We make servo motors, and our biggest customer, a builder of pick-and-place machines, wants a 200 W AC servo motor with a built-in holding brake and position feedback for its vertical axes. They reopen the contract with us every year, so it has to drop straight onto their machines and run on their 200 V drive and existing plugs. Plan for 60,000 a year. Hard tooling is fine, but we have no hand winders, and I don't want shims or hand-matched parts on the line.

It has to give 0.637 N m at 3000 rpm, 2.23 N m peak, and run up to 6000 rpm. The shaft sees 245 N sideways, 5 mm from its tip, and 74 N endways. With the 24 V off, the brake must hold rated torque. It must still open when hot and 10% low on volts. Feedback is 20 bits a turn, with the angle within the turn known at switch-on and no battery. Ambient is 0 to 40 °C. It needs IP65 with the plugs fitted, except at the shaft opening, which the machine covers.

The mounting is fixed: 60 mm square flange, 50 h7 pilot 3 mm high, four 5.5 mm holes for M5 on a 70 mm circle, plain 14 h6 shaft standing out 30 mm. A key must reach the M5 bolts from behind. Keep it within 135 mm behind the mounting face and under 1.7 kg. No loose leads: both sockets go on one side, and nothing may stand more than 12 mm above the 60 mm square. The power plug has six ways in a 16.5 x 4.2 mm slot, with two M2 screws 17 mm apart, 7 mm ahead of the slot. The encoder plug takes two M2 screws, 12 mm apart across the motor and 8 mm along it.

## Design

**What the axis asks**

The rated point is 0.637 N m × 314 rad/s = 200 W. I measure stations rearward from the mounting face. The bearing centres are at 5.5 and 92, so 245 N at station -25 puts 245 × 30.5 / 86.5 = 86 N on the rear bearing and 331 N on the front one.

**Layout along the shaft**

1. **Direct drive.** A 3:1 gear would shrink the motor, but 6000 rpm at the output means 18,000 rpm inside, and its backlash would lie between encoder and load. The rotor shaft is therefore the output.

2. **Order: front bearing, stator, brake, rear bearing, encoder.** With the brake behind the rear bearing, the code disc would overhang by about 39 mm. Here it overhangs by 12 mm, and the sealed bearing stands between lining dust and optics.

3. **Six housing sections.** A one-piece body would bury the wiring joints about 53 mm deep. Splitting it at stations 10, 42, 51, 56.5 and 97 lets the phases be soldered in the open. The price is four registers between the bearings. Their diametral plays of 0.04, 0.03, 0.03 and 0.04 mm allow 0.07 mm of offset, a tilt of 2.8 arc minutes over 86.5 mm. C3 bearings help to absorb it.

4. **Corner channels.** The sides are 38 mm flats with channels between them. They leave about 5.0 mm of radius round each M5 axis, and a cap head needs 4.25.

**Torque from a 24 mm stack**

5. **Twelve slots, ten poles, one coil to a tooth.** Overlapping four-pole coils would span 34.2π/4 = 27 mm of bore. Their crossed ends need roughly 12 mm a side against 5 here, which makes the motor about 134 mm long and uses up nearly the whole allowance.

6. **Twelve separate stator segments.** A closed ring has slot mouths of only 1.5 mm, awkward for a winding needle. Each open tooth takes 67 turns of 0.4 mm wire by machine.
   - Four coils in series give about 0.435 N m/A. Rated torque needs 1.46 A of the drive's 1.6 A, and peak needs 5.1 of its 5.8 A. NdFeB loses about 0.11% per kelvin, so 80 K could use up the rated margin. The constant must be worked out hot, and the stack lengthened if it falls short.
   - Back EMF at 6000 rpm is 0.435/√3 × 628 = 158 V between lines. Resistance adds about 10 V at rated current, and the inductive drop at 500 Hz is still to be worked out against the 200 V.
   - A phase is about 3.8 Ω hot, so copper loss is 3 × 1.46² × 3.8 = 24 W. Filled epoxy leads it into the stator steel, which passes it to the frame.

7. **Shrunk 6063 frame.** It closes the ring like an arch. The interference is 0.08 mm on 56. At 110 °C, 56 × 11×10⁻⁶ × 90 takes back 0.055 mm and about 0.025 remains. The mean hoop stress is 0.08/56 × 69 GPa = 99 MPa, and the wall sees more where it thins to 2 mm and less. That peak, and the hot grip at the loosest fit, must be calculated before release.

8. **Rotor.** Ten NdFeB magnets sit on a laminated core, glued and wrapped in 0.2 mm glass tape, with a 0.4 mm air gap. At 6000 rpm each pulls 0.0036 kg × 0.015 m × 628² = 21 N, or 0.11 MPa over its 187 mm² bond.

**Shaft and bearings**

9. **C45 shaft.** Its highest bending stress is at the 14.6 mm relief behind the front journal: 86 N × 82.5 mm / 306 mm³ = 23 MPa. Tripled for the notch it is 70, against about 250 for C45 in rotating bending.

10. **Fixed at the rear, floating in front.** Shaft and aluminium housing grow differently. A 6001 clamped at the rear keeps the encoder gap steady, and a 6202 floats on a 75 N wave washer.
    - Washer and outside push add to 149 N on the rear bearing. P = 0.56 × 86 + 1.7 × 149 = 301 N.
    - (5100/301)³ = 4,860 million turns, or 27,000 h at 3000 rpm. The front bearing has the washer's 75 N as well: P = 0.56 × 331 + 2.1 × 75 = 343 N, and (7650/343)³ = 11,100 million turns, or 62,000 h.

**A brake that needs no shims**

11. **Spring-applied, on two faces.** Six 18 N springs give 108 N × 2 × 0.35 × 16 mm = 1.2 N m, 1.9 times rated torque.

12. **The gap comes from parts finished to size.** The spacers are 6.12 mm long, and armature and lining 3 mm each, which leaves 0.12 mm. Finishing holds this within 0.03. The 78 Ω coil draws 24²/78 = 7.4 W. I estimate that it opens across 0.24 mm when hot and on 21.6 V, leaving 0.09 mm for wear.

**Knowing the angle at switch-on**

13. **Optical, with three tracks.** A magnetic pickup would sit about 30 mm from a brake coil whose field changes at every release. Tracks of 512, 511 and 496 lines identify the angle without counting, and 512 × 2048 steps = 2²⁰.

**Plugs, wires and water**

14. **Power.** U, V and W go from the socket into a ring-shaped wiring board. The brake's wires run separately, over the resin to a keyed plug. The earth blade stands 0.6 mm higher, so it meets first, and has its own wire and screw on the frame.

15. **Encoder.** A five-wire harness joins socket and board. A surge suppressor guards the data pair.

16. **Seals.** O-rings close four housing joints and the encoder socket. Resin seals the power socket and the joint between frame and band. The tie and cover screws lie outside the rings.

**Making it at 60,000 a year**

- Flange, connection band, brake bracket, brake housing, encoder cover and carrier: A380 die castings, drafted, with about 0.4 mm of stock where seats and joints are machined.
- Frame: sawn from an extrusion, as its section is constant, then bored and turned.
- Stator and rotor sheets: stamped from 0.5 mm electrical steel.
- Armature, fixed plate and bearing retainer: blanked DC01. The first two are ground flat.
- Spacers: cold-headed and ground to length.
- Magnet body and brake hub: sintered. Friction disc: hot-pressed, broached and faced.
- Insulators, bobbin, sockets and dust ring: moulded. Slot liners: die-cut and folded. Contacts: stamped brass.
- Shaft: turned, knurled, milled and ground. Disc hub: turned. Brake springs: coiled from wire.
- Wiring board and encoder board: etched and routed, the second with its chips placed and reflowed.
- Bought: bearings, magnets, wire, code disc, lamp, wave washer, circlip, O-rings, connectors, screws.

**Assembly and service**

1. Stack, insulate and wind the segments. Close the ring and shrink on the frame at 180 °C, when its bore has grown by 0.21 mm.
2. Solder the wiring board, socket and earth, fit the band and pot the stator.
3. Build the rotor, balance it and press on the front bearing.
4. Screw the brake magnet to its bracket and plug it in while it lies beside the stator.
5. Lay the wave washer in the flange, put in the rotor and hold its output end in a collet, with its tip on an anvil. Lower the stator over it and fit the four tie screws.
6. Stack springs, spacers and armature, press on the brake hub, and add the friction disc and fixed plate. Then press on the rear housing by the bearing's inner ring, and fit its screws and the circlip. The anvil keeps these forces out of the front bearing.
7. Fit the encoder's carrier, lamp and disc, centre the disc on the turning shaft under a camera, and cure its glue. Then fit the dust ring and the board.
8. Connect the harness and close the cover. Four screws open it again for service.

**Check against the brief**

- Power, torque and speed: current with hot magnets and voltage at 6000 rpm aren't shown yet; winding temperature at 40 °C is to be tested.
- Shaft loads: met, 23 MPa in the shaft and 27,000 h at the rear bearing.
- Brake holding: met by calculation at 1.2 N m, with friction to be tested. Opening hot on 21.6 V: to be tested.
- Feedback: 20 bits and angle at switch-on without a battery met; accuracy to be tested.
- Ambient 0 to 40 °C: missed as drawn, the rest to be tested. I estimate 91 °C at the encoder board, so its regulator, controller, memory and driver must be 125 °C types. Its JST GH connector is rated to 85 °C only, and must be replaced by a 105 °C type; the brake's connector, on the stator's resin, needs a fitting rating too.
- IP65: to be tested.
- Flange, pilot, bolts and shaft: met, with the pilot at 49.99 and the shaft at 13.995 mm. Bolt access: met. Plugs: slot and screw positions met; the fit of the customer's plugs over contacts and keying is to be tested. Match with the drive: open, as the buyer must give the encoder protocol and pin orders.
- Length: met, 120 of 135 mm. Mass: met, 1.5 of 1.7 kg. Height over the square: met, 9.4 of 12 mm. No loose leads, sockets on one side: met.
- Machine-wound coils, no shims or matched parts: met. 60,000 a year: not shown without station times. Encoder centring remains a station of its own.

Weak spots: the brake is for holding only, as 0.09 mm of wear won't survive regular stops; the buyer must say how many the axis makes. The housing has many joints, and rear bearing alignment depends on four of them, so the tilt must be recalculated with machining tolerances.

design.py (build123d, millimetres) builds the pieces and their assembly, and ends with product, the parts list, where each made piece names the folder of its shop programs. Its other words: bodies: what moves as one, the first standing still; joins: how the copies of a body hold; joints: a tree, each at 0 in the pose drawn; after: joints that move first; flexible: thin and springy; stops: copies that meet at the end of a range; springs: their two ends; cables: drawn only; order: each copy with the way it comes from, and how far; show: about six seconds of the product at work; stands: false if it is held, hung or bolted down; mounted: what a wall, door or bench holds; yearly: how many are made in a year; spec: the ratings, loads, sizes and flows of such a product; drives: what moves each axis. Part 1 of 2:

FILE: design.py
"""200 W AC servo motor, 60 mm flange, with 24 V holding brake and optical encoder.

Pieces are drawn with z along the shaft toward the rear and y up. A station is a distance behind the mounting face.
"""

import math

from build123d import *


# ---- Stations of the six housing sections
FRAME_AT, BAND_AT, BRACKET_AT, HOUSING_AT, COVER_AT, LENGTH = 10, 42, 51, 56.5, 97, 120
FRAME_L, BAND_L, BRACKET_L = BAND_AT - FRAME_AT, BRACKET_AT - BAND_AT, HOUSING_AT - BRACKET_AT
HOUSING_L, COVER_L = COVER_AT - HOUSING_AT, LENGTH - COVER_AT

# ---- Outline of the body
SIDE, FLAT = 60, 38  # the square, and what the corner channels leave of each side
EDGE_R, CHANNEL_R = 1, 7.5  # edges of the sides; hollow of the front channels
BARREL_R, BARREL_BLEND = 29.9, 2  # the round that stands out in the rear channels
STOCK, LEAD = 0.4, 0.3  # machining stock on castings; lead-in chamfers
DRAFT, CORE_DRAFT = 0.6, 3
ROOT_R, BOSS_R = 0.8, 3.1  # inside corners and screw bosses of the castings
TIE_XY, COVER_XY = (27, 16.4), (15.3, 26.7)  # one screw of each pinwheel of four
TIE_LUG, TIE_POCKET_R, LUG_ROOT_R = 1.6, 3.15, 0.4  # pockets for the tie screws' heads; each lug lies flat on the band
WASHER_T = 0.45  # serrated safety washers
CLEAR = {2: 2.4, 2.5: 2.9, 3: 3.4}  # clearance holes
PITCH = {2: 0.4, 2.5: 0.45, 3: 0.5}

# ---- Mounting face: 60 mm servo flange, pilot 50 h7, 4 x M5 on PCD 70, shaft 14 h6 x 30
FLANGE_T, FLANGE_CORNER = 6, 4
PILOT_D, PILOT_H, OPENING_D = 49.99, 3, 24
BOLT_PCD, BOLT_HOLE, SINK, FLANGE_BLEND = 70, 5.5, 0.3, 0.6  # SINK: chamfer at the mouths of the holes
OUTPUT_D, OUTPUT_L = 14, 30
FLANGE_WEB, FLANGE_RIBS, RIB_L, RIB_T, RIB_H = 3.5, 8, 8, 2.4, 4.5
FRONT_BOSS_R, FRONT_BOSS_END = 19.8, 9
WINDING_ROOM_AT = 8.3  # the spigot is bored down to here, clear of the potted winding

# ---- Registers and seals between the sections
REGISTER_D, SPIGOT_L, SPIGOT_IN_R = 56, 4, 26.1
SPIGOT_D = REGISTER_D - 0.04
CORD, GROOVE_W, GROOVE_DEEP = 1, 1.5, 0.8
SPIGOT_GROOVE_AT = 1.2
SPIGOT_RING_D, BAND_RING_D, FACE_RING_D, SOCKET_RING_D = 54, 52, 53, 11
BAND_REGISTER_D, BAND_REGISTER_L, BAND_BORE_R, BAND_SEAT_D, BAND_SEAT_L = 54.5, 1.7, (25.8, 25.1), 51, 1.8
FRAME_SPIGOT_D, FRAME_SPIGOT_L, SHOULDER_R, UNDERCUT = BAND_REGISTER_D - 0.03, 1.5, 26, 0.25  # the stator core stops on the frame's shoulder
NOSE_D, NOSE_L, NOSE_BORE_R = BAND_SEAT_D - 0.03, 1.5, 23.7

# ---- Bearings (bore, outside, width, outside of the inner ring)
FRONT_BEARING, REAR_BEARING = (15, 35, 11, 21.4), (12, 28, 8, 17.1)
WAVE_OD, WAVE_ID, WAVE_T, WAVE_H = 34.5, 28, 0.4, 1.7  # pressed from 3 high, it gives 75 N
JOURNAL_GRIP = 0.005  # k5 under both inner rings
FRONT_SEAT_D, REAR_SEAT_D = FRONT_BEARING[1] + 0.01, REAR_BEARING[1] + 0.005  # H6: the front outer ring floats, and the rear one slides in
REAR_BEARING_AT, RING_PROUD = 88, 0.2  # the rear outer ring stands proud of its boss, so that the retainer clamps even the narrowest one
REAR_BEARING_END = REAR_BEARING_AT + REAR_BEARING[2]
RETAINER_D, RETAINER_BORE, RETAINER_T, RETAINER_SCREW_R = 41, 25.4, 2.5, 17.3
CLIP_GROOVE_D, CLIP_T, CLIP_SLOT = 11.5, 1, 1.1

# ---- Stator: 12 segments, 67 turns of 0.4 wire on each, four in series to a phase, 0.435 N m/A
SLOTS, SHEET, SHEETS, STACK_AT = 12, 0.5, 48, 14.5
STACK_L = SHEET * SHEETS
STACK_END = STACK_AT + STACK_L
SHRINK_FIT = 0.08  # the frame goes on at 180 C; at 110 C 0.03 is left, which holds 45 N m
STATOR_R, BORE_R = (REGISTER_D + SHRINK_FIT) / 2, 17.1
TOOTH_W, YOKE_Y, NECK_Y, SHOE_ANGLE, SHOE_T, SLOT_R = 5.2, 24.3, 18.2, 12.5, 0.7, 0.4
RIDGE_AT, RIDGE_R, RIDGE_PLAY = 26.5, 0.5, 0.02
PEG_Y, PEG_D, PEG_L = 24.6, 1.5, 1.5
LINER_T, LINER_SHOE, LINER_CUFF = 0.2, 1.4, 1.5  # the cuff laps the insulator at each end of the stack
FLAP_END_Y, FLAP_PLAY = 18.2, 0.02  # the liner's flap covers the coil, so two films lie between neighbours
BED_T, BED_R, GUIDE_R, GUIDE_W, GUIDE_H = 2, 0.5, 25.6, 11, 5.3
LIP_Y, LIP_H = (17.75, 18.65), 4.1
COIL_BUILD = [(LIP_Y[1], 1.95), (22.6, 3), (YOKE_Y - LINER_T, 3)]  # place along the tooth, and the winding's thickness there
WIRE_D, COIL_END_XY, COIL_END_OUT = 0.44, (2, 18.9), 0.8

# ---- Resin round winding, wiring board and socket
POT_FROM, POT_END, POT_FRONT_R, POT_BORE_R = 8.7, 48.3, 25.8, 17.25
POT_STEP, POT_BEARING_ROOM, POT_ROTOR_END = (20.4, 9.4), (17.7, 11.4), 41.5  # rooms for the flange's boss, the bearing and the rotor
FENCE_R, FENCE_END, DIMPLE_D, DIMPLE_DEEP = (14.8, 15.8), 53, 4.5, 0.8  # the fence keeps the brake's leads off the shaft; dimples clear the housing screws

# ---- Wiring board: it carries the phases only
WIRING_AT, BOARD_T = STACK_END + GUIDE_H, 1.2
WIRING_END = WIRING_AT + BOARD_T
WIRING_R, WIRING_BORE, WIRING_FLAT, COIL_HOLE = 25.2, 30.6, 23.1, 0.8

# ---- Power socket: U, V, W, earth and two for the brake
SLOT_AT, SLOT_L, SLOT_W, SLOT_DEEP = 47.2, 16.5, 4.2, 5.4
SOCKET_W, SOCKET_FLANGE_T, SOCKET_END = 21.4, 2, 50.1  # behind it the band's seal face runs on unbroken
SOCKET_BODY_W, SOCKET_BODY_AT, SOCKET_H, NOTCH_PLAY, NOTCH_DRAFT = 18.6, 44.1, 6.7, 0.3, 1.5
PLUG_KEY_X, PLUG_KEY_SIZE, PLUG_KEY_DOWN = -5, (1.2, 0.9), 1  # a rib that stops a reversed plug short of the blades
PLUG_SCREW_AT, PLUG_SCREW_SPAN, PLUG_THREAD_L, PLUG_HOLE_L = 40.2, 17, 3.8, 4.4
POWER_PINS, POWER_PITCH, CONTACT_T, BLADE_W, BLADE_TOP, EARTH_AHEAD = 6, 2.5, 0.5, 1.3, 27.7, 0.6  # the earth meets first
TAIL_Y, TAIL_W, TAIL_HOLE, BRAKE_TAIL_Y, BRAKE_TAIL_END = 21.6, 0.6, 0.9, 22.7, 49.9
BRAKE_HEADER_R, BRAKE_HEADER_ANGLE, CRIMP_L = 19.3, 346, 4

# ---- Earth: a wire from its contact to a screw of its own in the frame's end, under a pocket of the band
EARTH_XY, EARTH_THREAD_L, EARTH_POCKET_R, EARTH_POCKET_L = (15.3, 26.2), 6.2, 2.65, 7.3
TAG_D, TAG_T, TAG_W, TAG_BEND, TAG_TAIL, TAG_EYE = 4.8, 0.3, 2.5, 2.75, 6.5, 1.2
EARTH_WIRE_D, EARTH_WIRE_Y, EARTH_BEND = 1.4, 20.6, 4.5

# ---- Rotor: 10 poles, air gap 0.4 over the wrap
POLES, CORE_FLAT_R, MAGNET_R, MAGNET_W, WRAP_T, CORE_RIB_H, BOND = 10, 13.7, 16.5, 7.8, 0.2, 0.7, 0.1
COLLAR_D, CORE_SEAT_D, CORE_GRIP, WAIST_D, HUB_SEAT_D, STUB_D = 19.5, 17, 0.06, 16, 14, 8
JOURNAL_FROM, SHAFT_END, RELIEF_W, RELIEF_DEEP = -1.5, 102.5, 1.5, 0.2
PUTTY_R, PUTTY_T, PUTTY_ARC, PUTTY_ANGLES = (10.3, 13.3), 1.2, 35, (100, 230)
KEY_W, KEY_L, KEY_DEEP, HUB_KEY_DEEP = 3, 6, 1.8, 1.4
CENTRE_D, CENTRE_CONE_D, CENTRE_DEEP = 1.6, 3.2, 3
SHAFT_STEP_AT, SHAFT_CONE_D, SHAFT_THREAD_L, HUB_GRIP, STUB_GRIP = 98.5, 3.6, 7, 0.025, 0.015
SHAFT_RADII = [d / 2 for d in (OUTPUT_D - 0.005, FRONT_BEARING[0] + JOURNAL_GRIP, COLLAR_D, CORE_SEAT_D, WAIST_D,
                               HUB_SEAT_D + HUB_GRIP, REAR_BEARING[0] + JOURNAL_GRIP, STUB_D + STUB_GRIP)]

# ---- Brake: 6 springs of 18 N on two faces at R16 hold 1.2 N m. The coil of 78 ohms, hot and on 21.6 V, opens it across 0.24, which leaves 0.09 for wear
BRAKE_D, BRAKE_BORE, MAGNET_BODY_L = 52, 17.5, 19
WELL_R, WELL_DEEP, BOBBIN_L, BOBBIN_T = (14, 20), 16, 15.2, 0.9
BOBBIN_R, BARREL_TAPER, CHEEK_TAPER = (WELL_R[0] + 0.15, WELL_R[1] - 0.15), 0.22, 0.2
BRAKE_GAP, ARMATURE_T, LINING_T, PLATE_T = 0.12, 3, 3, 2  # spacers, armature and lining are finished to keep the gap within 0.03
POLE_AT = HOUSING_AT + MAGNET_BODY_L
LINING_AT = POLE_AT + BRAKE_GAP + ARMATURE_T
PLATE_AT = LINING_AT + LINING_T
BRAKE_SCREW_R, MOUNT_SCREW_R, SPACER_D, SPACER_BORE = 23, 11.4, 5, 3.2
MOUNT_HOLE, PASSAGE_D = 3.2, 3.8  # the housing's screws pass the magnet body however it is turned on its own screws
PLATE_ANGLES, THROUGH_ANGLES, SPRING_ANGLES = (90, 210, 330), (30, 150, 270), range(0, 360, 60)
SPRING_D, SPRING_WIRE, SPRING_COILS, SPRING_FREE, SPRING_SEAT_D, SPRING_POCKET, BODY_THREAD_L = 4, 0.7, 9, 12.5, 4.3, 10, 8.6
ARMATURE_BORE, LINING_D, LINING_STOCK, PLATE_BORE, PLATE_HOLE = 18.5, 39.6, 0.15, 26, CLEAR[3]
SPACER_NOTCH, SCREW_NOTCH, PLATE_D = SPACER_D + 0.1, 4, BRAKE_D - 0.4
HUB_AF, HUB_CORNER, HUB_L, HUB_AT, HUB_PLAY = 19, 3.5, 6.3, LINING_AT + 0.5, 0.07  # with the notches' play, 0.9 degrees of backlash
HUB_LEAD, HUB_LAND = 0.5, 0.2  # lead-ins of hub and disc; the flat at which a pressed chamfer ends
KEY_AT = HUB_AT + HUB_L / 2 + 0.1
LEAD_R, LEAD_ANGLE, LEAD_HOLE, PLUG_HOLE = 17, 300, 4, 6
LOOP_R, LOOP_BEND, LOOP_ANGLE = 19.7, 2.9, 287  # slack in the coil's leads
GROMMET_BORE, GROMMET_L, GROMMET_FLANGE = 3.4, 2.4, 0.8
BRAKE_SEAT_D, BRACKET_WEB = BRAKE_D + 0.2, 2.5
WEB_AT = HOUSING_AT - BRACKET_WEB

# ---- Brake housing's rear wall
DECK_H, DECK_D, REAR_WALL, REAR_BOSS_R, LUG_L = 1, 52, 3.5, 16.5, 3
DECK_AT = COVER_AT + DECK_H
RETAINER_SEAT_AT, COUNTERBORE_D, COVER_THREAD_L = 95.3, 5, 9.5

# ---- Encoder: tracks of 512, 511 and 496 lines give the angle within a turn at switch-on; 2048 steps a line give 20 bits
CARRIER_R, CARRIER_BORE, CARRIER_T, CARRIER_PILOT_D, CARRIER_SPIGOT = 23.2, 20.4, 2.5, OPENING_D - 0.04, 1.5
POST_R, POST_D, POST_H, RIM_H, RIM_ARC = 20.5, 4.5, 9, 5.5, 40
CARRIER_ANGLES, HEAD_NOTCH_D, POST_THREAD_L = (55, 175, 295), 6.8, 5.5
DUST_R, DUST_H, FLEX_GAP, SENSOR_GAP = (16.9, 17.9), 6.2, (4.5, 1.4), (6.5, 0.9)
TRACK_R, LAMP_D, LAMP_HOLE = 14.5, 3.5, 3.6
DISC_D, DISC_BORE, DISC_T, DISC_AT = 33.2, 10, 1, 103.7
DISC_SHIFT = 0.05  # room to push the disc's tracks true on the turning shaft, to 0.003, before its glue is cured
DISC_HUB_AT, DISC_HUB_D, DISC_HUB_BORE, DISC_SEAT_D, DISC_HUB_END = 99, 12, STUB_D, 20, 105
ENCODER_AT = DECK_AT + POST_H
ENCODER_END = ENCODER_AT + BOARD_T
ENCODER_R, ENCODER_BORE, ENCODER_HEADER_R, LAMP_PAD_R, LAMP_PAD_PITCH = 23.2, 8, 14.5, 21.4, 1.6
LAMP_PADS, LAMP_PAD_HOLE, BOARD_SCREW_HOLE = [(LAMP_PAD_R, side * LAMP_PAD_PITCH / 2) for side in (1, -1)], 0.7, 2.2

# ---- Encoder cover and socket
COVER_DRAFT, COVER_EDGE_R, COVER_END_R, NOTCH_L, NOTCH_R, SEAM = 1, 1.5, 0.8, 6, 3.5, 0.4
COVER_WALL, COVER_ROOM_R, COVER_SEAT_D, COVER_SEAT_L, WINDOW_D, PORT_THREAD_L = 2.2, 25.7, DECK_D + 0.1, 4.5, 10, 3.6
WINDOW_CORE_L = 5.5
PORT_X, PORT_AT, PAD_H = -7.5, 110, 1.8
BASE_SIZE, BASE_R, BASE_T, BASE_EDGE_R = (20.4, 16), 3, 2.2, 0.6  # across the motor, along it
SHROUD_SIZE, SHROUD_H, SHROUD_WALL, SHROUD_STEP = (17, 13), 5.4, 1.1, (4.3, 2.8)
PORT_SCREW_XY, INSERT_XY, INSERT_D, INSERT_L, INSERT_BOSS_R = (-6.7, 5.1), (6, 4), 3, 4, 2.5
SIGNAL_PINS = [(-3, 0.4), (-1, 0.4), (1, 0.4), (3, 0.4), (-2, 2.4), (0, 2.4), (2, 2.4)]
PIN_W, PIN_UP, PIN_DOWN, SHIELD_XY, SHIELD_W = 0.8, 4.2, 2.5, (2.4, -1.2), 1.8
PIN_SHOULDER, PIN_GRIP, SOCKET_WELL_R, SOCKET_PILOT_L = (0.25, 0.9), 0.08, 4, 1

UP = (Align.CENTER, Align.CENTER, Align.MIN)
DOWN = (Align.CENTER, Align.CENTER, Align.MAX)


def polar(radius, angle):
    return radius * math.cos(math.radians(angle)), radius * math.sin(math.radians(angle))


def circle_of(radius, angles):
    return [polar(radius, angle) for angle in angles]


def pinwheel(x, y):
    return [(x, y), (-y, x), (-x, -y), (y, -x)]


def lean(height, degrees):
    """How far a drafted wall moves over its height."""
    return height * math.tan(math.radians(degrees))


def outline(points, plane=Plane.XY):
    """A face through corners (u, v), or (u, v, radius) where they are rounded."""
    with BuildSketch() as face:
        with BuildLine():
            Polyline([p[:2] for p in points], close=True)
        make_face()
        for u, v, radius in (p for p in points if len(p) == 3):
            fillet(face.vertices().sort_by_distance((u, v, 0))[0], radius)
    return plane * face.sketch


def section(points):
    """A half section through corners (r, z), to be revolved about z."""
    return outline(points, Plane.XZ)


def body_outline(z, barrel=False, edge_r=EDGE_R):
    """The square with its four channels, which let a key reach the mounting bolts."""
    with BuildSketch() as face:
        Rectangle(SIDE, FLAT)
        Rectangle(FLAT, SIDE)
        if barrel:
            Circle(BARREL_R)
        fillet([v for v in face.vertices() if math.hypot(v.X, v.Y) < SIDE / 2], BARREL_BLEND if barrel else CHANNEL_R)
        fillet([v for v in face.vertices() if max(abs(v.X), abs(v.Y)) > SIDE / 2 - 0.01], edge_r)
    return Plane.XY.offset(z) * face.sketch


def corner_pocket(x, y, radius, z):
    """Room for a screw's head at (x, y), open to the side and to the channel."""
    return outline([(x - radius, y - radius, radius), (SIDE, y - radius), (SIDE, SIDE), (x - radius, SIDE)], Plane.XY.offset(z))


def spigot_cut(z):
    """What the lathe takes off a joint face at z and its spigot with the O-ring groove."""
    r, groove, end = SPIGOT_D / 2, z + SPIGOT_GROOVE_AT, z + SPIGOT_L
    return section([(SIDE, z), (r, z), (r, groove), (r - GROOVE_DEEP, groove), (r - GROOVE_DEEP, groove + GROOVE_W), (r, groove + GROOVE_W),
                    (r, end - LEAD), (r - 2 * LEAD, end + LEAD), (SIDE, end + LEAD)])


def face_groove(ring_d, z):
    """Section of the groove for a face O-ring, from z to the rear."""
    inner = (ring_d + CORD - GROOVE_W) / 2
    return section([(inner, z), (inner + GROOVE_W, z), (inner + GROOVE_W, z + GROOVE_DEEP), (inner, z + GROOVE_DEEP)])


# ======================================================================== housings
def flange_channels():
    """The room behind the flange's four corners, blended at their roots."""
    with BuildPart() as room:
        with Locations((0, 0, FLANGE_T)):
            Box(2 * SIDE, 2 * SIDE, FRAME_AT, align=UP)
        extrude(body_outline(-STOCK), amount=2 * FRAME_AT, taper=DRAFT, mode=Mode.SUBTRACT)
        fillet(room.faces().sort_by(Axis.Z)[0].inner_wires()[0].edges(), FLANGE_BLEND)
    return room.part


def front_flange_casting():
    spigot_end, seat_r = FRAME_AT + SPIGOT_L, FRONT_BEARING[1] / 2
    with BuildPart() as casting:
        with BuildSketch(Plane.XY.offset(-STOCK)):
            RectangleRounded(SIDE, SIDE, FLANGE_CORNER)
        extrude(amount=FRAME_AT + 2 * STOCK, taper=DRAFT)
        add(flange_channels(), mode=Mode.SUBTRACT)
        pilot_r, spigot_r = PILOT_D / 2 + STOCK, SPIGOT_D / 2 + STOCK
        revolve(section([(0, -PILOT_H), (pilot_r - 0.1, -PILOT_H), (pilot_r + 0.1, 0), (spigot_r + 0.15, 0), (spigot_r + 0.15, FRAME_AT), (spigot_r - 0.1, spigot_end), (0, spigot_end)]), Axis.Z)
        # room for the end windings, the bearing's seat and the shaft's opening
        revolve(section([(0, -PILOT_H), (OPENING_D / 2 - STOCK - 0.1, -PILOT_H), (OPENING_D / 2 - STOCK, STOCK - WAVE_H), (seat_r - 0.8, STOCK - WAVE_H, ROOT_R),
                         (seat_r - 0.25, FRONT_BOSS_END), (FRONT_BOSS_R, FRONT_BOSS_END), (FRONT_BOSS_R + 0.45, FLANGE_WEB, 1), (SPIGOT_IN_R - 0.55, FLANGE_WEB, 1),
                         (SPIGOT_IN_R, spigot_end), (0, spigot_end)]), Axis.Z, mode=Mode.SUBTRACT)
        with BuildSketch(Plane.XY.offset(FLANGE_WEB - 0.5)):  # ribs from the boss to the rim
            with PolarLocations((FRONT_BOSS_R + SPIGOT_IN_R) / 2, FLANGE_RIBS):
                Rectangle(RIB_L, RIB_T)
        extrude(amount=RIB_H + 0.5, taper=CORE_DRAFT + 1)
    return casting.part


def make_front_flange():
    seat_r, pilot_r, opening_r, end = FRONT_SEAT_D / 2, PILOT_D / 2, OPENING_D / 2, FRAME_AT + SPIGOT_L
    with BuildPart() as flange:
        add(front_flange_casting())
        revolve(section([(SIDE, 0), (pilot_r, 0), (pilot_r, LEAD - PILOT_H), (pilot_r - 2 * LEAD, -LEAD - PILOT_H), (SIDE, -LEAD - PILOT_H)]), Axis.Z, mode=Mode.SUBTRACT)
        revolve(spigot_cut(FRAME_AT), Axis.Z, mode=Mode.SUBTRACT)
        revolve(section([(FRONT_BOSS_R + 1, WINDING_ROOM_AT), (SPIGOT_IN_R, WINDING_ROOM_AT), (SPIGOT_IN_R, end - LEAD), (SPIGOT_IN_R + 2 * LEAD, end + LEAD), (FRONT_BOSS_R + 1, end + LEAD)]), Axis.Z, mode=Mode.SUBTRACT)
        revolve(section([(0, -PILOT_H), (opening_r, -PILOT_H), (opening_r, -WAVE_H), (seat_r, -WAVE_H), (seat_r, FRONT_BOSS_END - 0.5), (seat_r + 0.6, FRONT_BOSS_END + 0.1), (0, FRONT_BOSS_END + 0.1)]), Axis.Z, mode=Mode.SUBTRACT)
        with PolarLocations(BOLT_PCD / 2, 4, 45):
            Hole(BOLT_HOLE / 2)
            Cone(BOLT_HOLE / 2 + SINK, BOLT_HOLE / 2, SINK, align=UP, mode=Mode.SUBTRACT)
        with Locations(pinwheel(*TIE_XY)):
            Hole(3 / 2)
            Cone(3 / 2 + SINK, 3 / 2, SINK, align=UP, mode=Mode.SUBTRACT)
    return flange.part


def frame_bore():
    """Corners (r, z) of the frame's bore from the front: lead-in, the core's seat, an undercut and the shoulder."""
    bore_r, shoulder = REGISTER_D / 2, STACK_END - FRAME_AT
    return [(bore_r + 0.5, 0), (bore_r, 0.8), (bore_r, shoulder - 1.3), (bore_r + UNDERCUT, shoulder - 0.5), (bore_r + UNDERCUT, shoulder), (SHOULDER_R, shoulder), (SHOULDER_R, FRAME_L + FRAME_SPIGOT_L)]


def make_stator_frame():
    spigot_r, end = FRAME_SPIGOT_D / 2, FRAME_L + FRAME_SPIGOT_L
    with BuildPart() as frame:
        extrude(body_outline(0), amount=FRAME_L)
        revolve(section([(0, FRAME_L), (spigot_r, FRAME_L), (spigot_r, end - LEAD), (spigot_r - LEAD, end), (0, end)]), Axis.Z)
        revolve(section([(0, 0), *frame_bore(), (0, end)]), Axis.Z, mode=Mode.SUBTRACT)
        with Locations(pinwheel(*TIE_XY)):
            Hole(CLEAR[3] / 2)
        with Locations((*EARTH_XY, FRAME_L)):
            Hole(2.5 / 2, depth=EARTH_THREAD_L)
            Hole((2.5 - PITCH[2.5]) / 2, depth=EARTH_THREAD_L + 1.4)
        with Locations(Plane((0, SIDE / 2, PLUG_SCREW_AT - FRAME_AT), x_dir=(1, 0, 0), z_dir=(0, 1, 0))):  # M2 for the power plug; blind in the shoulder's thick wall, so that no water passes
            with GridLocations(PLUG_SCREW_SPAN, 0, 2, 1):
                CounterSinkHole(2 / 2, 2 / 2 + SINK / 2, depth=PLUG_THREAD_L, counter_sink_angle=90)
                Hole((2 - PITCH[2]) / 2, depth=PLUG_HOLE_L)
    return frame.part


def earth_pocket(z):
    """Room in the band for the earth screw, its tag and the wire, open to the bore."""
    x, y = (at + EARTH_POCKET_R for at in EARTH_XY)
    return outline([(SOCKET_W / 2, 20), (x, 16), (x, y, EARTH_POCKET_R), (SOCKET_W / 2 + 1.5, y, ROOT_R)], Plane.XY.offset(z))


def socket_notch():
    """The band's notch for the power socket, with ledges under the socket's flange; it is open to the front."""
    with BuildPart() as notch:
        for width, deep in ((SOCKET_BODY_W, SOCKET_H + 2), (SOCKET_W, SOCKET_FLANGE_T)):
            with BuildSketch(Plane.XY.offset(-STOCK)):
                with Locations((0, SIDE / 2 - deep - NOTCH_PLAY)):
                    Rectangle(width + 2 * NOTCH_PLAY, 12, align=(Align.CENTER, Align.MIN))
            extrude(amount=SOCKET_END - BAND_AT + STOCK, taper=NOTCH_DRAFT)
    return notch.part


def connection_band_casting():
    register_r, step, end = BAND_REGISTER_D / 2 - STOCK, BAND_REGISTER_L - STOCK, BAND_L + STOCK
    with BuildPart() as casting:
        extrude(body_outline(-STOCK), amount=end + STOCK, taper=DRAFT)
        revolve(section([(0, -STOCK), (register_r + 0.1, -STOCK), (register_r - 0.1, step), (BAND_BORE_R[0], step), (BAND_BORE_R[1], end), (0, end)]), Axis.Z, mode=Mode.SUBTRACT)
        add(socket_notch(), mode=Mode.SUBTRACT)
        extrude(earth_pocket(-STOCK), amount=EARTH_POCKET_L + STOCK, dir=(0, 0, 1), taper=CORE_DRAFT, mode=Mode.SUBTRACT)
    return casting.part


def make_connection_band():
    register_r, seat_r, floor = BAND_REGISTER_D / 2, BAND_SEAT_D / 2, BAND_L - BAND_SEAT_L
    with BuildPart() as band:
        add(connection_band_casting())
        revolve(section([(0, -1), (SIDE, -1), (SIDE, 0), (register_r + LEAD, 0), (register_r, LEAD), (register_r, BAND_REGISTER_L), (0, BAND_REGISTER_L)]), Axis.Z, mode=Mode.SUBTRACT)
        revolve(section([(0, floor - 1), (seat_r - 1, floor - 1), (seat_r, floor), (seat_r, BAND_L - LEAD), (seat_r + LEAD, BAND_L), (SIDE, BAND_L), (SIDE, BAND_L + 1), (0, BAND_L + 1)]), Axis.Z, mode=Mode.SUBTRACT)
        with Locations(pinwheel(*TIE_XY)):
            Hole(CLEAR[3] / 2)
    return band.part


def tie_pocket():
    """Room for a tie screw's head in the bracket, with a round root at the lug."""
    with BuildPart() as pocket:
        extrude(corner_pocket(*TIE_XY, TIE_POCKET_R, TIE_LUG), amount=BRACKET_L + SPIGOT_L - TIE_LUG, dir=(0, 0, 1), taper=-CORE_DRAFT)
        fillet(pocket.edges().group_by(Axis.Z)[0], LUG_ROOT_R)
    return pocket.part


def brake_bracket_casting():
    face, end, web, slope = BRACKET_L + STOCK, BRACKET_L + SPIGOT_L, WEB_AT - BRACKET_AT, 0.3
    nose_r, spigot_r, seat_r, bore_r = NOSE_D / 2 + STOCK, SPIGOT_D / 2 + STOCK, BRAKE_D / 2 - STOCK, BRAKE_BORE / 2 - STOCK
    with BuildPart() as casting:
        extrude(body_outline(-STOCK, barrel=True), amount=BRACKET_L + 2 * STOCK, taper=DRAFT + 0.4)
        revolve(section([(0, -NOSE_L), (nose_r - 0.1, -NOSE_L), (nose_r, -STOCK), (0, -STOCK)]), Axis.Z)
        revolve(section([(0, face), (spigot_r + 0.1, face), (spigot_r - 0.1, end), (0, end)]), Axis.Z)
        # a web for the brake's back, and room for its leads in front
        revolve(section([(0, -NOSE_L), (NOSE_BORE_R, -NOSE_L), (NOSE_BORE_R - slope, web, ROOT_R), (bore_r, web), (bore_r - slope, face), (seat_r - 0.2, face), (seat_r + 0.1, end), (0, end)]), Axis.Z, mode=Mode.SUBTRACT)
        with Locations(Plane.XY.offset(-NOSE_L)):  # bosses for the housing's screws
            with Locations(circle_of(BRAKE_SCREW_R - 0.4, THROUGH_ANGLES)):
                Cone(BOSS_R - slope, BOSS_R + 0.1, NOSE_L + web + 0.1, align=UP)
        with BuildSketch(Plane.XY.offset(-NOSE_L)):  # the nose is cut away for the power socket
            with Locations((0, SIDE / 2)):
                Rectangle(SOCKET_BODY_W + 2, 20)
        extrude(amount=NOSE_L - STOCK, taper=CORE_DRAFT + 2, mode=Mode.SUBTRACT)
        pocket = tie_pocket()
        with PolarLocations(0, 4):
            add(pocket, mode=Mode.SUBTRACT)
    return casting.part


def make_brake_bracket():
    nose_r, seat_r, bore_r, end = NOSE_D / 2, BRAKE_SEAT_D / 2, BRAKE_BORE / 2, BRACKET_L + SPIGOT_L
    with BuildPart() as bracket:
        add(brake_bracket_casting())
        revolve(section([(SIDE, 0), (nose_r, 0), (nose_r, LEAD - NOSE_L), (nose_r - 2 * LEAD, -LEAD - NOSE_L), (SIDE, -LEAD - NOSE_L)]), Axis.Z, mode=Mode.SUBTRACT)
        revolve(face_groove(BAND_RING_D, 0), Axis.Z, mode=Mode.SUBTRACT)
        revolve(spigot_cut(BRACKET_L), Axis.Z, mode=Mode.SUBTRACT)
        revolve(section([(0, -1), (bore_r, -1), (bore_r, BRACKET_L), (seat_r, BRACKET_L), (seat_r, end - LEAD), (seat_r + 2 * LEAD, end + LEAD), (0, end + LEAD)]), Axis.Z, mode=Mode.SUBTRACT)
        with Locations(pinwheel(*TIE_XY)):
            Hole(CLEAR[3] / 2)
        with Locations(circle_of(MOUNT_SCREW_R, PLATE_ANGLES)):
            Hole(MOUNT_HOLE / 2)
        with Locations(circle_of(BRAKE_SCREW_R, THROUGH_ANGLES)):
            Hole(3 / 2)
        with Locations(polar(LEAD_R, LEAD_ANGLE)):
            Hole(PLUG_HOLE / 2)
    return bracket.part


def brake_housing_casting():
    deck, boss, lip = HOUSING_L + DECK_H + STOCK, REAR_BEARING_AT - HOUSING_AT - STOCK, REAR_BEARING_END - HOUSING_AT - STOCK
    floor, mouth_r, seat_r = HOUSING_L + DECK_H - REAR_WALL, REGISTER_D / 2 - STOCK, REAR_BEARING[1] / 2 - STOCK
    with BuildPart() as casting:
        extrude(body_outline(-STOCK, barrel=True), amount=HOUSING_L + 2 * STOCK, taper=DRAFT)
        with Locations((0, 0, HOUSING_L + STOCK)):
            Cone(DECK_D / 2 + STOCK, DECK_D / 2 + STOCK - 0.1, DECK_H, align=UP)
        # the brake's room, and the boss of the rear bearing
        revolve(section([(0, -STOCK), (mouth_r, -STOCK), (mouth_r - lean(floor, 1.6), floor, 1.5), (REAR_BOSS_R + lean(floor - boss, 4), floor, 1), (REAR_BOSS_R, boss), (seat_r + 0.15, boss), (seat_r - 0.3, lip, ROOT_R),
                         (OPENING_D / 2 - STOCK, lip), (OPENING_D / 2 - STOCK - 0.2, deck), (0, deck)]), Axis.Z, mode=Mode.SUBTRACT)
        with Locations(Plane.XY.offset(boss)):
            with Locations(circle_of(RETAINER_SCREW_R + 0.2, PLATE_ANGLES)):
                Cone(BOSS_R, BOSS_R + lean(floor - boss, CORE_DRAFT), floor - boss + 0.2, align=UP)
        with BuildSketch(Plane.XY.offset(floor + 0.2)):
            with PolarLocations(mouth_r - RIB_L / 2, len(PLATE_ANGLES), PLATE_ANGLES[0]):
                Rectangle(RIB_L, RIB_T)
            with PolarLocations(BRAKE_SCREW_R + LUG_L / 2, len(THROUGH_ANGLES), THROUGH_ANGLES[0]):  # lugs lead the long screws' pull into the shell
                SlotCenterToCenter(LUG_L, 2 * BOSS_R)
        extrude(amount=RIB_H, dir=(0, 0, -1), taper=CORE_DRAFT + 1)
    return casting.part


def make_brake_housing():
    deck, boss, lip = HOUSING_L + DECK_H, REAR_BEARING_AT + RING_PROUD - HOUSING_AT, REAR_BEARING_END - HOUSING_AT
    bore_r, seat_r, deck_r = REGISTER_D / 2, REAR_SEAT_D / 2, DECK_D / 2
    with BuildPart() as housing:
        add(brake_housing_casting())
        revolve(section([(0, -1), (SIDE, -1), (SIDE, 0), (bore_r + 0.5, 0), (bore_r, 0.8), (bore_r, SPIGOT_L + 0.3), (bore_r - 1, SPIGOT_L + 1.3), (RETAINER_D / 2 + 1, SPIGOT_L + 1.3), (RETAINER_D / 2 + 1, boss), (seat_r + 0.5, boss),
                         (seat_r, boss + 0.5), (seat_r, lip), (OPENING_D / 2, lip), (OPENING_D / 2, deck + 1), (0, deck + 1)]), Axis.Z, mode=Mode.SUBTRACT)
        revolve(section([(0, deck), (deck_r, deck), (deck_r, HOUSING_L), (SIDE, HOUSING_L), (SIDE, deck + 1), (0, deck + 1)]), Axis.Z, mode=Mode.SUBTRACT)
        revolve(face_groove(FACE_RING_D, HOUSING_L - GROOVE_DEEP), Axis.Z, mode=Mode.SUBTRACT)
        with Locations(Plane.XY.offset(deck)):
            with Locations(circle_of(BRAKE_SCREW_R, THROUGH_ANGLES)):
                Hole(CLEAR[3] / 2, depth=REAR_WALL + RIB_H + 1)
            with Locations(circle_of(RETAINER_SCREW_R, PLATE_ANGLES)):
                CounterBoreHole(CLEAR[2.5] / 2, COUNTERBORE_D / 2, DECK_AT - RETAINER_SEAT_AT, depth=deck - boss)
            with Locations(circle_of(POST_R, CARRIER_ANGLES)):
                Hole(2.5 / 2, depth=REAR_WALL + 2)
        with Locations(Plane.XY.offset(HOUSING_L)):
            with Locations(pinwheel(*COVER_XY)):
                Hole(3 / 2, depth=COVER_THREAD_L)
                Hole((3 - PITCH[3]) / 2, depth=COVER_THREAD_L + 2)
    return housing.part


def port_plane(height):
    """On the cover's top, under the middle of the encoder socket: x across the motor, y to the rear."""
    return Plane((PORT_X, SIDE / 2 + height, PORT_AT - COVER_AT), x_dir=(-1, 0, 0), z_dir=(0, 1, 0))


def both_ways(x, y):
    return [(x, y), (-x, -y)]


def encoder_cover_casting():
    floor = COVER_L - COVER_WALL
    with BuildPart() as casting:
        extrude(body_outline(-STOCK, barrel=True, edge_r=COVER_EDGE_R), amount=COVER_L + STOCK, taper=COVER_DRAFT)
        fillet(casting.faces().sort_by(Axis.Z)[-1].edges(), COVER_END_R)
        for turn in range(0, 360, 90):
            extrude(Rot(0, 0, turn) * corner_pocket(*COVER_XY, NOTCH_R - 0.1, COVER_L - NOTCH_L), amount=NOTCH_L, dir=(0, 0, 1), taper=-2, mode=Mode.SUBTRACT)
        with BuildSketch(port_plane(-1)):
            RectangleRounded(*BASE_SIZE, BASE_R)
        extrude(amount=1 + PAD_H + STOCK, taper=CORE_DRAFT + 1)
        with Locations(port_plane(PAD_H + STOCK)):  # the window is cored
            Cone(WINDOW_D / 2 - 0.9, WINDOW_D / 2 - 0.5, WINDOW_CORE_L, align=DOWN, mode=Mode.SUBTRACT)
        revolve(section([(0, -STOCK), (COVER_ROOM_R, -STOCK), (COVER_ROOM_R - lean(floor, 2.1), floor, 1), (0, floor)]), Axis.Z, mode=Mode.SUBTRACT)
    return casting.part


def make_encoder_cover():
    seat_r = COVER_SEAT_D / 2
    with BuildPart() as cover:
        add(encoder_cover_casting())
        revolve(section([(0, -1), (SIDE, -1), (SIDE, 0), (seat_r + LEAD, 0), (seat_r, LEAD), (seat_r, COVER_SEAT_L), (seat_r - 1, COVER_SEAT_L + 1), (0, COVER_SEAT_L + 1)]), Axis.Z, mode=Mode.SUBTRACT)
        chamfer(cover.faces().sort_by(Axis.Z)[0].outer_wire().edges(), SEAM)
        with Locations(pinwheel(*COVER_XY)):
            Hole(CLEAR[3] / 2)
        with Locations(port_plane(PAD_H)):
            Box(*BASE_SIZE, 1, align=UP, mode=Mode.SUBTRACT)
            Cylinder(WINDOW_D / 2, 11, align=DOWN, mode=Mode.SUBTRACT)
            with Locations(both_ways(*PORT_SCREW_XY)):
                Cylinder(2 / 2, PORT_THREAD_L, align=DOWN, mode=Mode.SUBTRACT)
                Cylinder((2 - PITCH[2]) / 2, PORT_THREAD_L + 0.8, align=DOWN, mode=Mode.SUBTRACT)
    return cover.part


# ======================================================================== stator
def shoe_corners():
    """Where a tooth's shoe meets the bore, and the outer corner of its tip."""
    return polar(BORE_R, 90 - SHOE_ANGLE), polar(BORE_R + SHOE_T, 90 - SHOE_ANGLE)


def make_stator_lamination():
    half = 180 / SLOTS
    yoke = (YOKE_Y * math.tan(math.radians(half)), YOKE_Y)
    side = [*shoe_corners(), (TOOTH_W / 2, NECK_Y), (TOOTH_W / 2, YOKE_Y), yoke, polar(STATOR_R, 90 - half)]
    with BuildPart() as lamination:
        with BuildSketch() as tee:
            with BuildLine():
                right = Polyline(side)
                left = Polyline([(-x, y) for x, y in side])
                ThreePointArc(right @ 0, (0, BORE_R), left @ 0)
                ThreePointArc(right @ 1, (0, STATOR_R), left @ 1)
            make_face()
            fillet([v for v in tee.vertices() if abs(abs(v.X) - TOOTH_W / 2) < 0.01], SLOT_R)
            with Locations(polar(RIDGE_AT, 90 + half)):  # the ridge lies in the next segment's groove
                Circle(RIDGE_R)
            with Locations(polar(RIDGE_AT, 90 - half)):
                Circle(RIDGE_R + RIDGE_PLAY, mode=Mode.SUBTRACT)
            with Locations((0, PEG_Y)):
                Circle(PEG_D / 2, mode=Mode.SUBTRACT)
        extrude(amount=SHEET)
    return lamination.part


def make_tooth_insulator():
    with BuildPart() as insulator:
        with BuildSketch(Plane.XZ.offset(-YOKE_Y - 0.4)) as bed:  # the bed lifts the wire over the liners' cuffs
            Rectangle(TOOTH_W, BED_T, align=(Align.CENTER, Align.MIN))
            fillet(bed.vertices().group_by(Axis.Y)[-1], BED_R)
        extrude(amount=YOKE_Y + 0.4 - LIP_Y[1] + 0.3)
        with BuildSketch():  # outer guide, which carries the wiring board
            Circle(GUIDE_R)
            with Locations((0, YOKE_Y)):
                Rectangle(GUIDE_W, 5, align=(Align.CENTER, Align.MIN), mode=Mode.INTERSECT)
        extrude(amount=GUIDE_H, taper=DRAFT)
        with BuildSketch():  # inner guide
            with Locations((0, LIP_Y[0])):
                Rectangle(TOOTH_W, LIP_Y[1] - LIP_Y[0], align=(Align.CENTER, Align.MIN))
        extrude(amount=LIP_H, taper=DRAFT)
        with Locations((0, PEG_Y)):
            Cone(PEG_D / 2 - 0.13, PEG_D / 2 - 0.06, PEG_L, align=DOWN)
    return insulator.part


def shoe_slope():
    tip = shoe_corners()[1]
    return math.degrees(math.atan2(NECK_Y - tip[1], tip[0] - TOOTH_W / 2))


def flap_x(y, inset=0):
    """Where the liner's flap lies, beside the middle of the slot."""
    half = math.pi / SLOTS
    return y * math.tan(half) - (FLAP_PLAY + inset) / math.cos(half)


def make_slot_liner():
    """One film over shoe, tooth and yoke, and back down over the coil."""
    x, slope, fold = TOOTH_W / 2, shoe_slope(), SLOT_R - LINER_T
    run, inside, under = polar(LINER_SHOE, -slope), polar(LINER_T, 90 - slope), polar(LINER_T, 180 - 180 / SLOTS)
    knee = LINER_T * math.tan(math.radians(90 - slope) / 2)
    tip, end = (x + run[0], NECK_Y + run[1]), (flap_x(FLAP_END_Y), FLAP_END_Y)
    with BuildPart() as liner:
        extrude(outline([tip, (tip[0] + inside[0], tip[1] + inside[1]), (x + LINER_T, NECK_Y + knee, fold), (x + LINER_T, YOKE_Y - LINER_T, fold),
                         (flap_x(YOKE_Y - LINER_T, LINER_T), YOKE_Y - LINER_T, fold), (end[0] + under[0], end[1] + under[1]), end,
                         (flap_x(YOKE_Y), YOKE_Y, SLOT_R), (x, YOKE_Y, SLOT_R), (x, NECK_Y, SLOT_R)]), amount=STACK_L / 2 + LINER_CUFF, both=True)
    return liner.part


def make_stator_coil():
    wide, long = TOOTH_W + 2 * LINER_T, STACK_L + 2 * BED_T
    with BuildPart() as coil:
        for y, build in COIL_BUILD:
            with BuildSketch(Plane.XZ.offset(-y)):
                RectangleRounded(wide + 2 * build, long + 2 * build, build + BED_R)
        loft(ruled=True)
        with BuildSketch(Plane.XZ.offset(-YOKE_Y)):
            RectangleRounded(wide, long, BED_R)
        extrude(amount=YOKE_Y - BORE_R, mode=Mode.SUBTRACT)
        with Locations([(x, COIL_END_XY[1], long / 2 + 1) for x in (-COIL_END_XY[0], COIL_END_XY[0])]):  # start and finish, stripped, tinned and set straight for the wiring board
            Cylinder(WIRE_D / 2, WIRING_END + COIL_END_OUT - STACK_END - BED_T - 1, align=UP)
    return coil.part


TEETH = [360 / SLOTS * (k + 0.5) for k in range(SLOTS)]
SEGMENT = [Rot(0, 0, angle - 90) for angle in TEETH]
STACK_MID = STACK_AT + STACK_L / 2
INSULATOR_SEATS = [Pos(0, 0, STACK_END), Pos(0, 0, STACK_AT) * Rot(0, 180, 0)]
LINER_SEATS = [Pos(0, 0, STACK_MID), Pos(0, 0, STACK_MID) * Rot(0, 180, 0)]


def coil_ends():
    return [(turn * Pos(x, COIL_END_XY[1])).position for turn in SEGMENT for x in (COIL_END_XY[0], -COIL_END_XY[0])]


POWER_X = [(k - (POWER_PINS - 1) / 2) * POWER_PITCH for k in range(POWER_PINS)]
PHASE_X, EARTH_X, BRAKE_X = POWER_X[:3], POWER_X[3], POWER_X[4:]
SOCKET_SEAT = Plane((0, SIDE / 2 - 0.03, SLOT_AT), x_dir=(-1, 0, 0), z_dir=(0, 1, 0)).location
TAG_SEAT = Pos(*EARTH_XY, BAND_AT) * Rot(0, 0, 180)


def blade_seat(x):
    return Pos(x - CONTACT_T / 2, 0, SLOT_AT) * Rot(0, 90, 0)


def make_wiring_board():
    with BuildPart() as board:
        with BuildSketch():
            Circle(WIRING_R)
            with Locations((0, WIRING_FLAT)):
                Rectangle(SIDE, 10, align=(Align.CENTER, Align.MIN), mode=Mode.SUBTRACT)
            Circle(WIRING_BORE / 2, mode=Mode.SUBTRACT)
            with Locations(coil_ends()):
                Circle(COIL_HOLE / 2, mode=Mode.SUBTRACT)
            with Locations([(x, TAIL_Y) for x in PHASE_X]):
                Circle(TAIL_HOLE / 2, mode=Mode.SUBTRACT)
        extrude(amount=BOARD_T)
    return board.part


def make_power_socket():
    """Its top lies on z = 0, the middle of the slot at the origin; y points to the rear."""
    with BuildPart() as socket:
        for width, station, deep in ((SOCKET_BODY_W, SOCKET_BODY_AT, SOCKET_H), (SOCKET_W, BAND_AT, SOCKET_FLANGE_T)):
            with BuildSketch():
                with Locations((0, SOCKET_END - SLOT_AT)):
                    Rectangle(width, SOCKET_END - station, align=(Align.CENTER, Align.MAX))
            extrude(amount=deep, dir=(0, 0, -1), taper=DRAFT)
        with BuildSketch():
            RectangleRounded(SLOT_L, SLOT_W, 0.5)
        extrude(amount=SLOT_DEEP, dir=(0, 0, -1), taper=1, mode=Mode.SUBTRACT)
        with BuildSketch(Plane.XY.offset(-SLOT_DEEP)):
            with Locations((PLUG_KEY_X, -SLOT_W / 2 - 0.3)):
                Rectangle(PLUG_KEY_SIZE[0], PLUG_KEY_SIZE[1] + 0.3, align=(Align.CENTER, Align.MIN))
        extrude(amount=SLOT_DEEP - PLUG_KEY_DOWN, taper=1)
        with Locations([(x, 0, -SLOT_DEEP) for x in POWER_X]):
            Box(CONTACT_T, BLADE_W - PIN_GRIP, SOCKET_H - SLOT_DEEP, align=DOWN, mode=Mode.SUBTRACT)
    return socket.part


def elbow_contact(tail_y, tail):
    """A blade with its tail at right angles; x runs to the front of the motor, y is the height over the axis."""
    half, low, high = math.copysign(BLADE_W / 2, tail), tail_y - TAIL_W / 2, tail_y + TAIL_W / 2
    with BuildPart() as contact:
        extrude(outline([(-half, low, 0.5), (tail, low, 0.2), (tail, high, 0.2), (half, high, 0.25), (half, BLADE_TOP, 0.55), (-half, BLADE_TOP, 0.55)]), amount=CONTACT_T, dir=(0, 0, 1))
    return contact.part


def make_power_contact():
    return elbow_contact(TAIL_Y, SLOT_AT - WIRING_AT)


def make_brake_contact():
    """Its tail points away from the wiring board, and lies 3 or more from whatever is bare and carries 200 V."""
    return elbow_contact(BRAKE_TAIL_Y, SLOT_AT - BRAKE_TAIL_END)


def make_earth_contact():
    low = EARTH_WIRE_Y - EARTH_WIRE_D / 2
    with BuildPart() as contact:
        with BuildSketch():
            with Locations((0, low)):
                RectangleRounded(BLADE_W, BLADE_TOP + EARTH_AHEAD - low, 0.55, align=(Align.CENTER, Align.MIN))
        extrude(amount=CONTACT_T)
    return contact.part


def earth_wire():
    """Points and headings from the earth contact, under the socket and up to the eye of the tag."""
    x = EARTH_XY[0] - TAG_BEND + (TAG_T + EARTH_WIRE_D) / 2
    return [((EARTH_X + CONTACT_T / 2, EARTH_WIRE_Y, SLOT_AT), (1, 0, 0)), ((x - EARTH_BEND, EARTH_WIRE_Y, SLOT_AT), (1, 0, 0)),
            ((x, EARTH_WIRE_Y + EARTH_BEND, SLOT_AT), (0, 1, 0)), ((x, EARTH_XY[1], SLOT_AT), (0, 1, 0))]

def make_potting():
    """Cast under vacuum between a mandrel and two caps. It fills slots, coil ends, band and earth pocket, and seals the joints of band and socket."""
    (fence_in, fence_out), (room_r, room_end), (step_r, step_at), spigot_end = FENCE_R, POT_BEARING_ROOM, POT_STEP, BAND_AT + FRAME_SPIGOT_L
    (start, _), (bend, _), (rise, _), (eye, _) = earth_wire()
    stack, coil, insulator, liner = make_stator_lamination().faces().sort_by(Axis.Z)[0].outer_wire(), make_stator_coil(), make_tooth_insulator(), make_slot_liner()
    with BuildPart() as potting:
        revolve(section([(POT_BORE_R, room_end), (room_r, room_end), (room_r, step_at), POT_STEP, (step_r, POT_FROM), (POT_FRONT_R, POT_FROM), (POT_FRONT_R, STACK_END), (SHOULDER_R, STACK_END),
                         (SHOULDER_R, spigot_end), (BAND_REGISTER_D / 2, spigot_end), (BAND_REGISTER_D / 2, POT_END), (fence_out, POT_END), (fence_out, FENCE_END), (fence_in, FENCE_END),
                         (fence_in, POT_ROTOR_END), (POT_BORE_R, POT_ROTOR_END)]), Axis.Z)
        extrude(earth_pocket(BAND_AT), amount=POT_END - BAND_AT, dir=(0, 0, 1))
        with Locations([(x, y, POT_END) for x, y in circle_of(BRAKE_SCREW_R, THROUGH_ANGLES)]):
            Cylinder(DIMPLE_D / 2, DIMPLE_DEEP, align=DOWN, mode=Mode.SUBTRACT)
        with BuildLine():
            Line(start, bend)
            TangentArc(bend, rise, tangent=(1, 0, 0))
            Line(rise, eye)
        with BuildSketch(Plane(start, z_dir=(1, 0, 0))):
            Circle(EARTH_WIRE_D / 2 + 0.05)
        sweep(mode=Mode.SUBTRACT)
        add([Pos(0, 0, FRAME_AT) * make_stator_frame(), Pos(0, 0, BAND_AT) * make_connection_band(), SOCKET_SEAT * make_power_socket(), Pos(0, 0, WIRING_AT) * make_wiring_board()], mode=Mode.SUBTRACT)
        add([*[blade_seat(x) * make_power_contact() for x in PHASE_X], blade_seat(EARTH_X) * make_earth_contact(), *[blade_seat(x) * make_brake_contact() for x in BRAKE_X]], mode=Mode.SUBTRACT)
        add([TAG_SEAT * make_earth_tag(), TAG_SEAT * Pos(0, 0, TAG_T) * ring(TAG_D, 2.7, WASHER_T), TAG_SEAT * Pos(0, 0, TAG_T + WASHER_T) * screw("cap", 2.5, 6)], mode=Mode.SUBTRACT)
        add([turn * Solid.extrude(Pos(0, 0, STACK_AT) * Face(stack), (0, 0, STACK_L)) for turn in SEGMENT], mode=Mode.SUBTRACT)
        add([turn * seat * insulator for turn in SEGMENT for seat in INSULATOR_SEATS], mode=Mode.SUBTRACT)
        add([turn * seat * liner for turn in SEGMENT for seat in LINER_SEATS], mode=Mode.SUBTRACT)
        add([turn * Pos(0, 0, STACK_MID) * coil for turn in SEGMENT], mode=Mode.SUBTRACT)
    return potting.solids().sort_by(SortBy.VOLUME)[-1]


# ======================================================================== rotor
def shaft_profile():
    """The shaft's corners (r, station) from its tip to the encoder's end, with reliefs at the ground seats."""
    out, front, collar, core, waist, hub, rear, stub = SHAFT_RADII
    wide, clip, step = FRONT_BEARING[2], REAR_BEARING_END + CLIP_SLOT, SHAFT_STEP_AT
    return [(out - 0.5, -OUTPUT_L), (out, 0.5 - OUTPUT_L), (out, JOURNAL_FROM - 0.5), (front, JOURNAL_FROM), (front, wide - RELIEF_W), (front - RELIEF_DEEP, wide - RELIEF_W),
            (front - RELIEF_DEEP, wide), (collar, wide), (collar, STACK_AT), (core - RELIEF_DEEP, STACK_AT), (core - RELIEF_DEEP, STACK_AT + RELIEF_W),
            (core, STACK_AT + RELIEF_W), (core, STACK_END + 0.5), (waist, STACK_END + 1.5), (waist, HUB_AT),
            (hub - RELIEF_DEEP, HUB_AT), (hub - RELIEF_DEEP, HUB_AT + RELIEF_W), (hub, HUB_AT + RELIEF_W), (hub, REAR_BEARING_AT - LEAD), (hub - LEAD, REAR_BEARING_AT),
            (rear - RELIEF_DEEP, REAR_BEARING_AT), (rear - RELIEF_DEEP, REAR_BEARING_AT + RELIEF_W), (rear, REAR_BEARING_AT + RELIEF_W), (rear, REAR_BEARING_END), (CLIP_GROOVE_D / 2, REAR_BEARING_END),
            (CLIP_GROOVE_D / 2, clip), (rear, clip), (rear, step - LEAD), (rear - LEAD, step), (stub - RELIEF_DEEP, step), (stub - RELIEF_DEEP, step + 1), (stub, step + 1),
            (stub, SHAFT_END - LEAD), (stub - LEAD, SHAFT_END)]


def make_shaft():
    cone = (CENTRE_CONE_D - CENTRE_D) / 2 / math.tan(math.radians(30))
    with BuildPart() as shaft:
        revolve(section([(0, CENTRE_DEEP - OUTPUT_L), (CENTRE_D / 2, CENTRE_DEEP - OUTPUT_L), (CENTRE_D / 2, cone - OUTPUT_L), (CENTRE_CONE_D / 2, -OUTPUT_L), *shaft_profile(), (0, SHAFT_END)]), Axis.Z)
        with Locations((0, 0, SHAFT_END)):  # for the code disc's screw
            CounterSinkHole(3 / 2, SHAFT_CONE_D / 2, depth=SHAFT_THREAD_L, counter_sink_angle=60)
            Hole((3 - PITCH[3]) / 2, depth=SHAFT_THREAD_L + 2)
        with BuildSketch(Plane.YZ.offset(HUB_SEAT_D / 2 - KEY_DEEP)):  # for a DIN 6885 key 3 x 3, which carries only the brake's torque
            with Locations((0, KEY_AT)):
                SlotOverall(KEY_L, KEY_W, rotation=90)
        extrude(amount=KEY_W, mode=Mode.SUBTRACT)
    return shaft.part


def rotor_corners():
    """Ten flats for the magnets, with a rib between each two."""
    half = MAGNET_W / 2 + BOND
    flat = [(CORE_FLAT_R + CORE_RIB_H, -half), (CORE_FLAT_R, -half), (CORE_FLAT_R, half), (CORE_FLAT_R + CORE_RIB_H, half)]
    return [tuple((Rot(0, 0, 360 / POLES * k) * Pos(x, y)).position)[:2] for k in range(POLES) for x, y in flat]


def make_rotor_lamination():
    with BuildPart() as lamination:
        extrude(outline(rotor_corners()), amount=SHEET, dir=(0, 0, 1))
        Hole((CORE_SEAT_D - CORE_GRIP) / 2)
    return lamination.part


def make_magnet():
    with BuildPart() as magnet:
        with BuildSketch():
            Circle(MAGNET_R)
            with Locations((CORE_FLAT_R + BOND, 0)):
                Rectangle(5, MAGNET_W, align=(Align.MIN, Align.CENTER), mode=Mode.INTERSECT)
        extrude(amount=STACK_L)
    return magnet.part


def make_magnet_adhesive():
    """The bond line under the magnets, and the fillets between them."""
    with BuildPart() as adhesive:
        with BuildSketch():
            Circle(MAGNET_R - 0.5)
            add(outline(rotor_corners()), mode=Mode.SUBTRACT)
            with PolarLocations(CORE_FLAT_R + BOND, POLES):
                Rectangle(5, MAGNET_W, align=(Align.MIN, Align.CENTER), mode=Mode.SUBTRACT)
        extrude(amount=STACK_L)
    return adhesive.part


def ring(outside, bore, length):
    with BuildPart() as tube:
        with BuildSketch():
            Circle(outside / 2)
            Circle(bore / 2, mode=Mode.SUBTRACT)
        extrude(amount=length)
    return tube.part


def make_magnet_wrap():
    return ring(2 * (MAGNET_R + WRAP_T), 2 * MAGNET_R, STACK_L)


def make_balance_putty():
    inner, outer = PUTTY_R
    with BuildPart() as putty:
        revolve(section([(inner, 0), (outer, 0), (outer, PUTTY_T, 1), (inner, PUTTY_T, 1)]), Axis.Z, PUTTY_ARC)
    return putty.part


# ======================================================================== brake
def magnet_body_blank(length=MAGNET_BODY_L):
    """The pot as it is pressed from iron powder."""
    inner, outer, floor = *WELL_R, MAGNET_BODY_L - WELL_DEEP
    with BuildPart() as pot:
        revolve(section([(BRAKE_BORE / 2, 0), (BRAKE_D / 2, 0), (BRAKE_D / 2, length), (outer, length), (outer, floor), (inner, floor), (inner, length), (BRAKE_BORE / 2, length)]), Axis.Z)
        with Locations(polar(LEAD_R, LEAD_ANGLE)):
            Hole(LEAD_HOLE / 2)
    return pot.part


def make_magnet_body():
    with BuildPart() as body:
        add(magnet_body_blank())
        with Locations(circle_of(BRAKE_SCREW_R, THROUGH_ANGLES)):
            Hole(PASSAGE_D / 2)
        with Locations(Plane.XY.offset(MAGNET_BODY_L)):
            with Locations(circle_of(BRAKE_SCREW_R, SPRING_ANGLES)):
                Hole(SPRING_SEAT_D / 2, depth=SPRING_POCKET)
        for face, radius in ((Plane.XY.offset(MAGNET_BODY_L), BRAKE_SCREW_R), (Plane.YX, MOUNT_SCREW_R)):
            with Locations([Location((*at, face.origin.Z), face.location.orientation) for at in circle_of(radius, PLATE_ANGLES)]):
                Hole(3 / 2, depth=BODY_THREAD_L)
                Hole((3 - PITCH[3]) / 2, depth=BODY_THREAD_L + 1.7)
    return body.part


def make_brake_bobbin():
    inner, outer = BOBBIN_R
    barrel = inner + BARREL_TAPER + BOBBIN_T
    with BuildPart() as bobbin:
        revolve(section([(inner + BARREL_TAPER, 0), (outer, 0), (outer, BOBBIN_T), (barrel, BOBBIN_T + CHEEK_TAPER), (barrel, BOBBIN_L - BOBBIN_T - CHEEK_TAPER),
                         (outer, BOBBIN_L - BOBBIN_T), (outer, BOBBIN_L), (inner, BOBBIN_L)]), Axis.Z)
        with Locations((0, -barrel - 0.5, 0)):  # the leads leave through a slot in the cheek
            Box(3, 6, BOBBIN_T + CHEEK_TAPER, align=(Align.CENTER, Align.MAX, Align.MIN), mode=Mode.SUBTRACT)
    return bobbin.part


def make_brake_coil():
    barrel, cheek = BOBBIN_R[0] + BARREL_TAPER + BOBBIN_T, BOBBIN_T + CHEEK_TAPER
    with BuildPart() as coil:
        revolve(section([(barrel, cheek), (BOBBIN_R[1] - 0.2, cheek), (BOBBIN_R[1] - 0.2, BOBBIN_L - cheek), (barrel, BOBBIN_L - cheek)]), Axis.Z)
    return coil.part


def make_brake_potting():
    return ring(2 * WELL_R[1], 2 * WELL_R[0], WELL_DEEP - BOBBIN_L - 0.2)


def make_brake_spring():
    return ring(SPRING_D, SPRING_D - 2 * SPRING_WIRE, SPRING_POCKET + BRAKE_GAP)


def notched_disc(bore, notches):
    """A brake plate's outline; notches are (width, angles), open to the rim."""
    with BuildSketch() as face:
        Circle(PLATE_D / 2)
        Circle(bore / 2, mode=Mode.SUBTRACT)
        for width, angles in notches:
            with PolarLocations(BRAKE_SCREW_R + 3, len(angles), angles[0]):
                SlotCenterToCenter(6, width, mode=Mode.SUBTRACT)
    return face.sketch


def make_armature():
    with BuildPart() as armature:
        extrude(notched_disc(ARMATURE_BORE, [(SPACER_NOTCH, PLATE_ANGLES), (SCREW_NOTCH, THROUGH_ANGLES)]), amount=ARMATURE_T)
    return armature.part
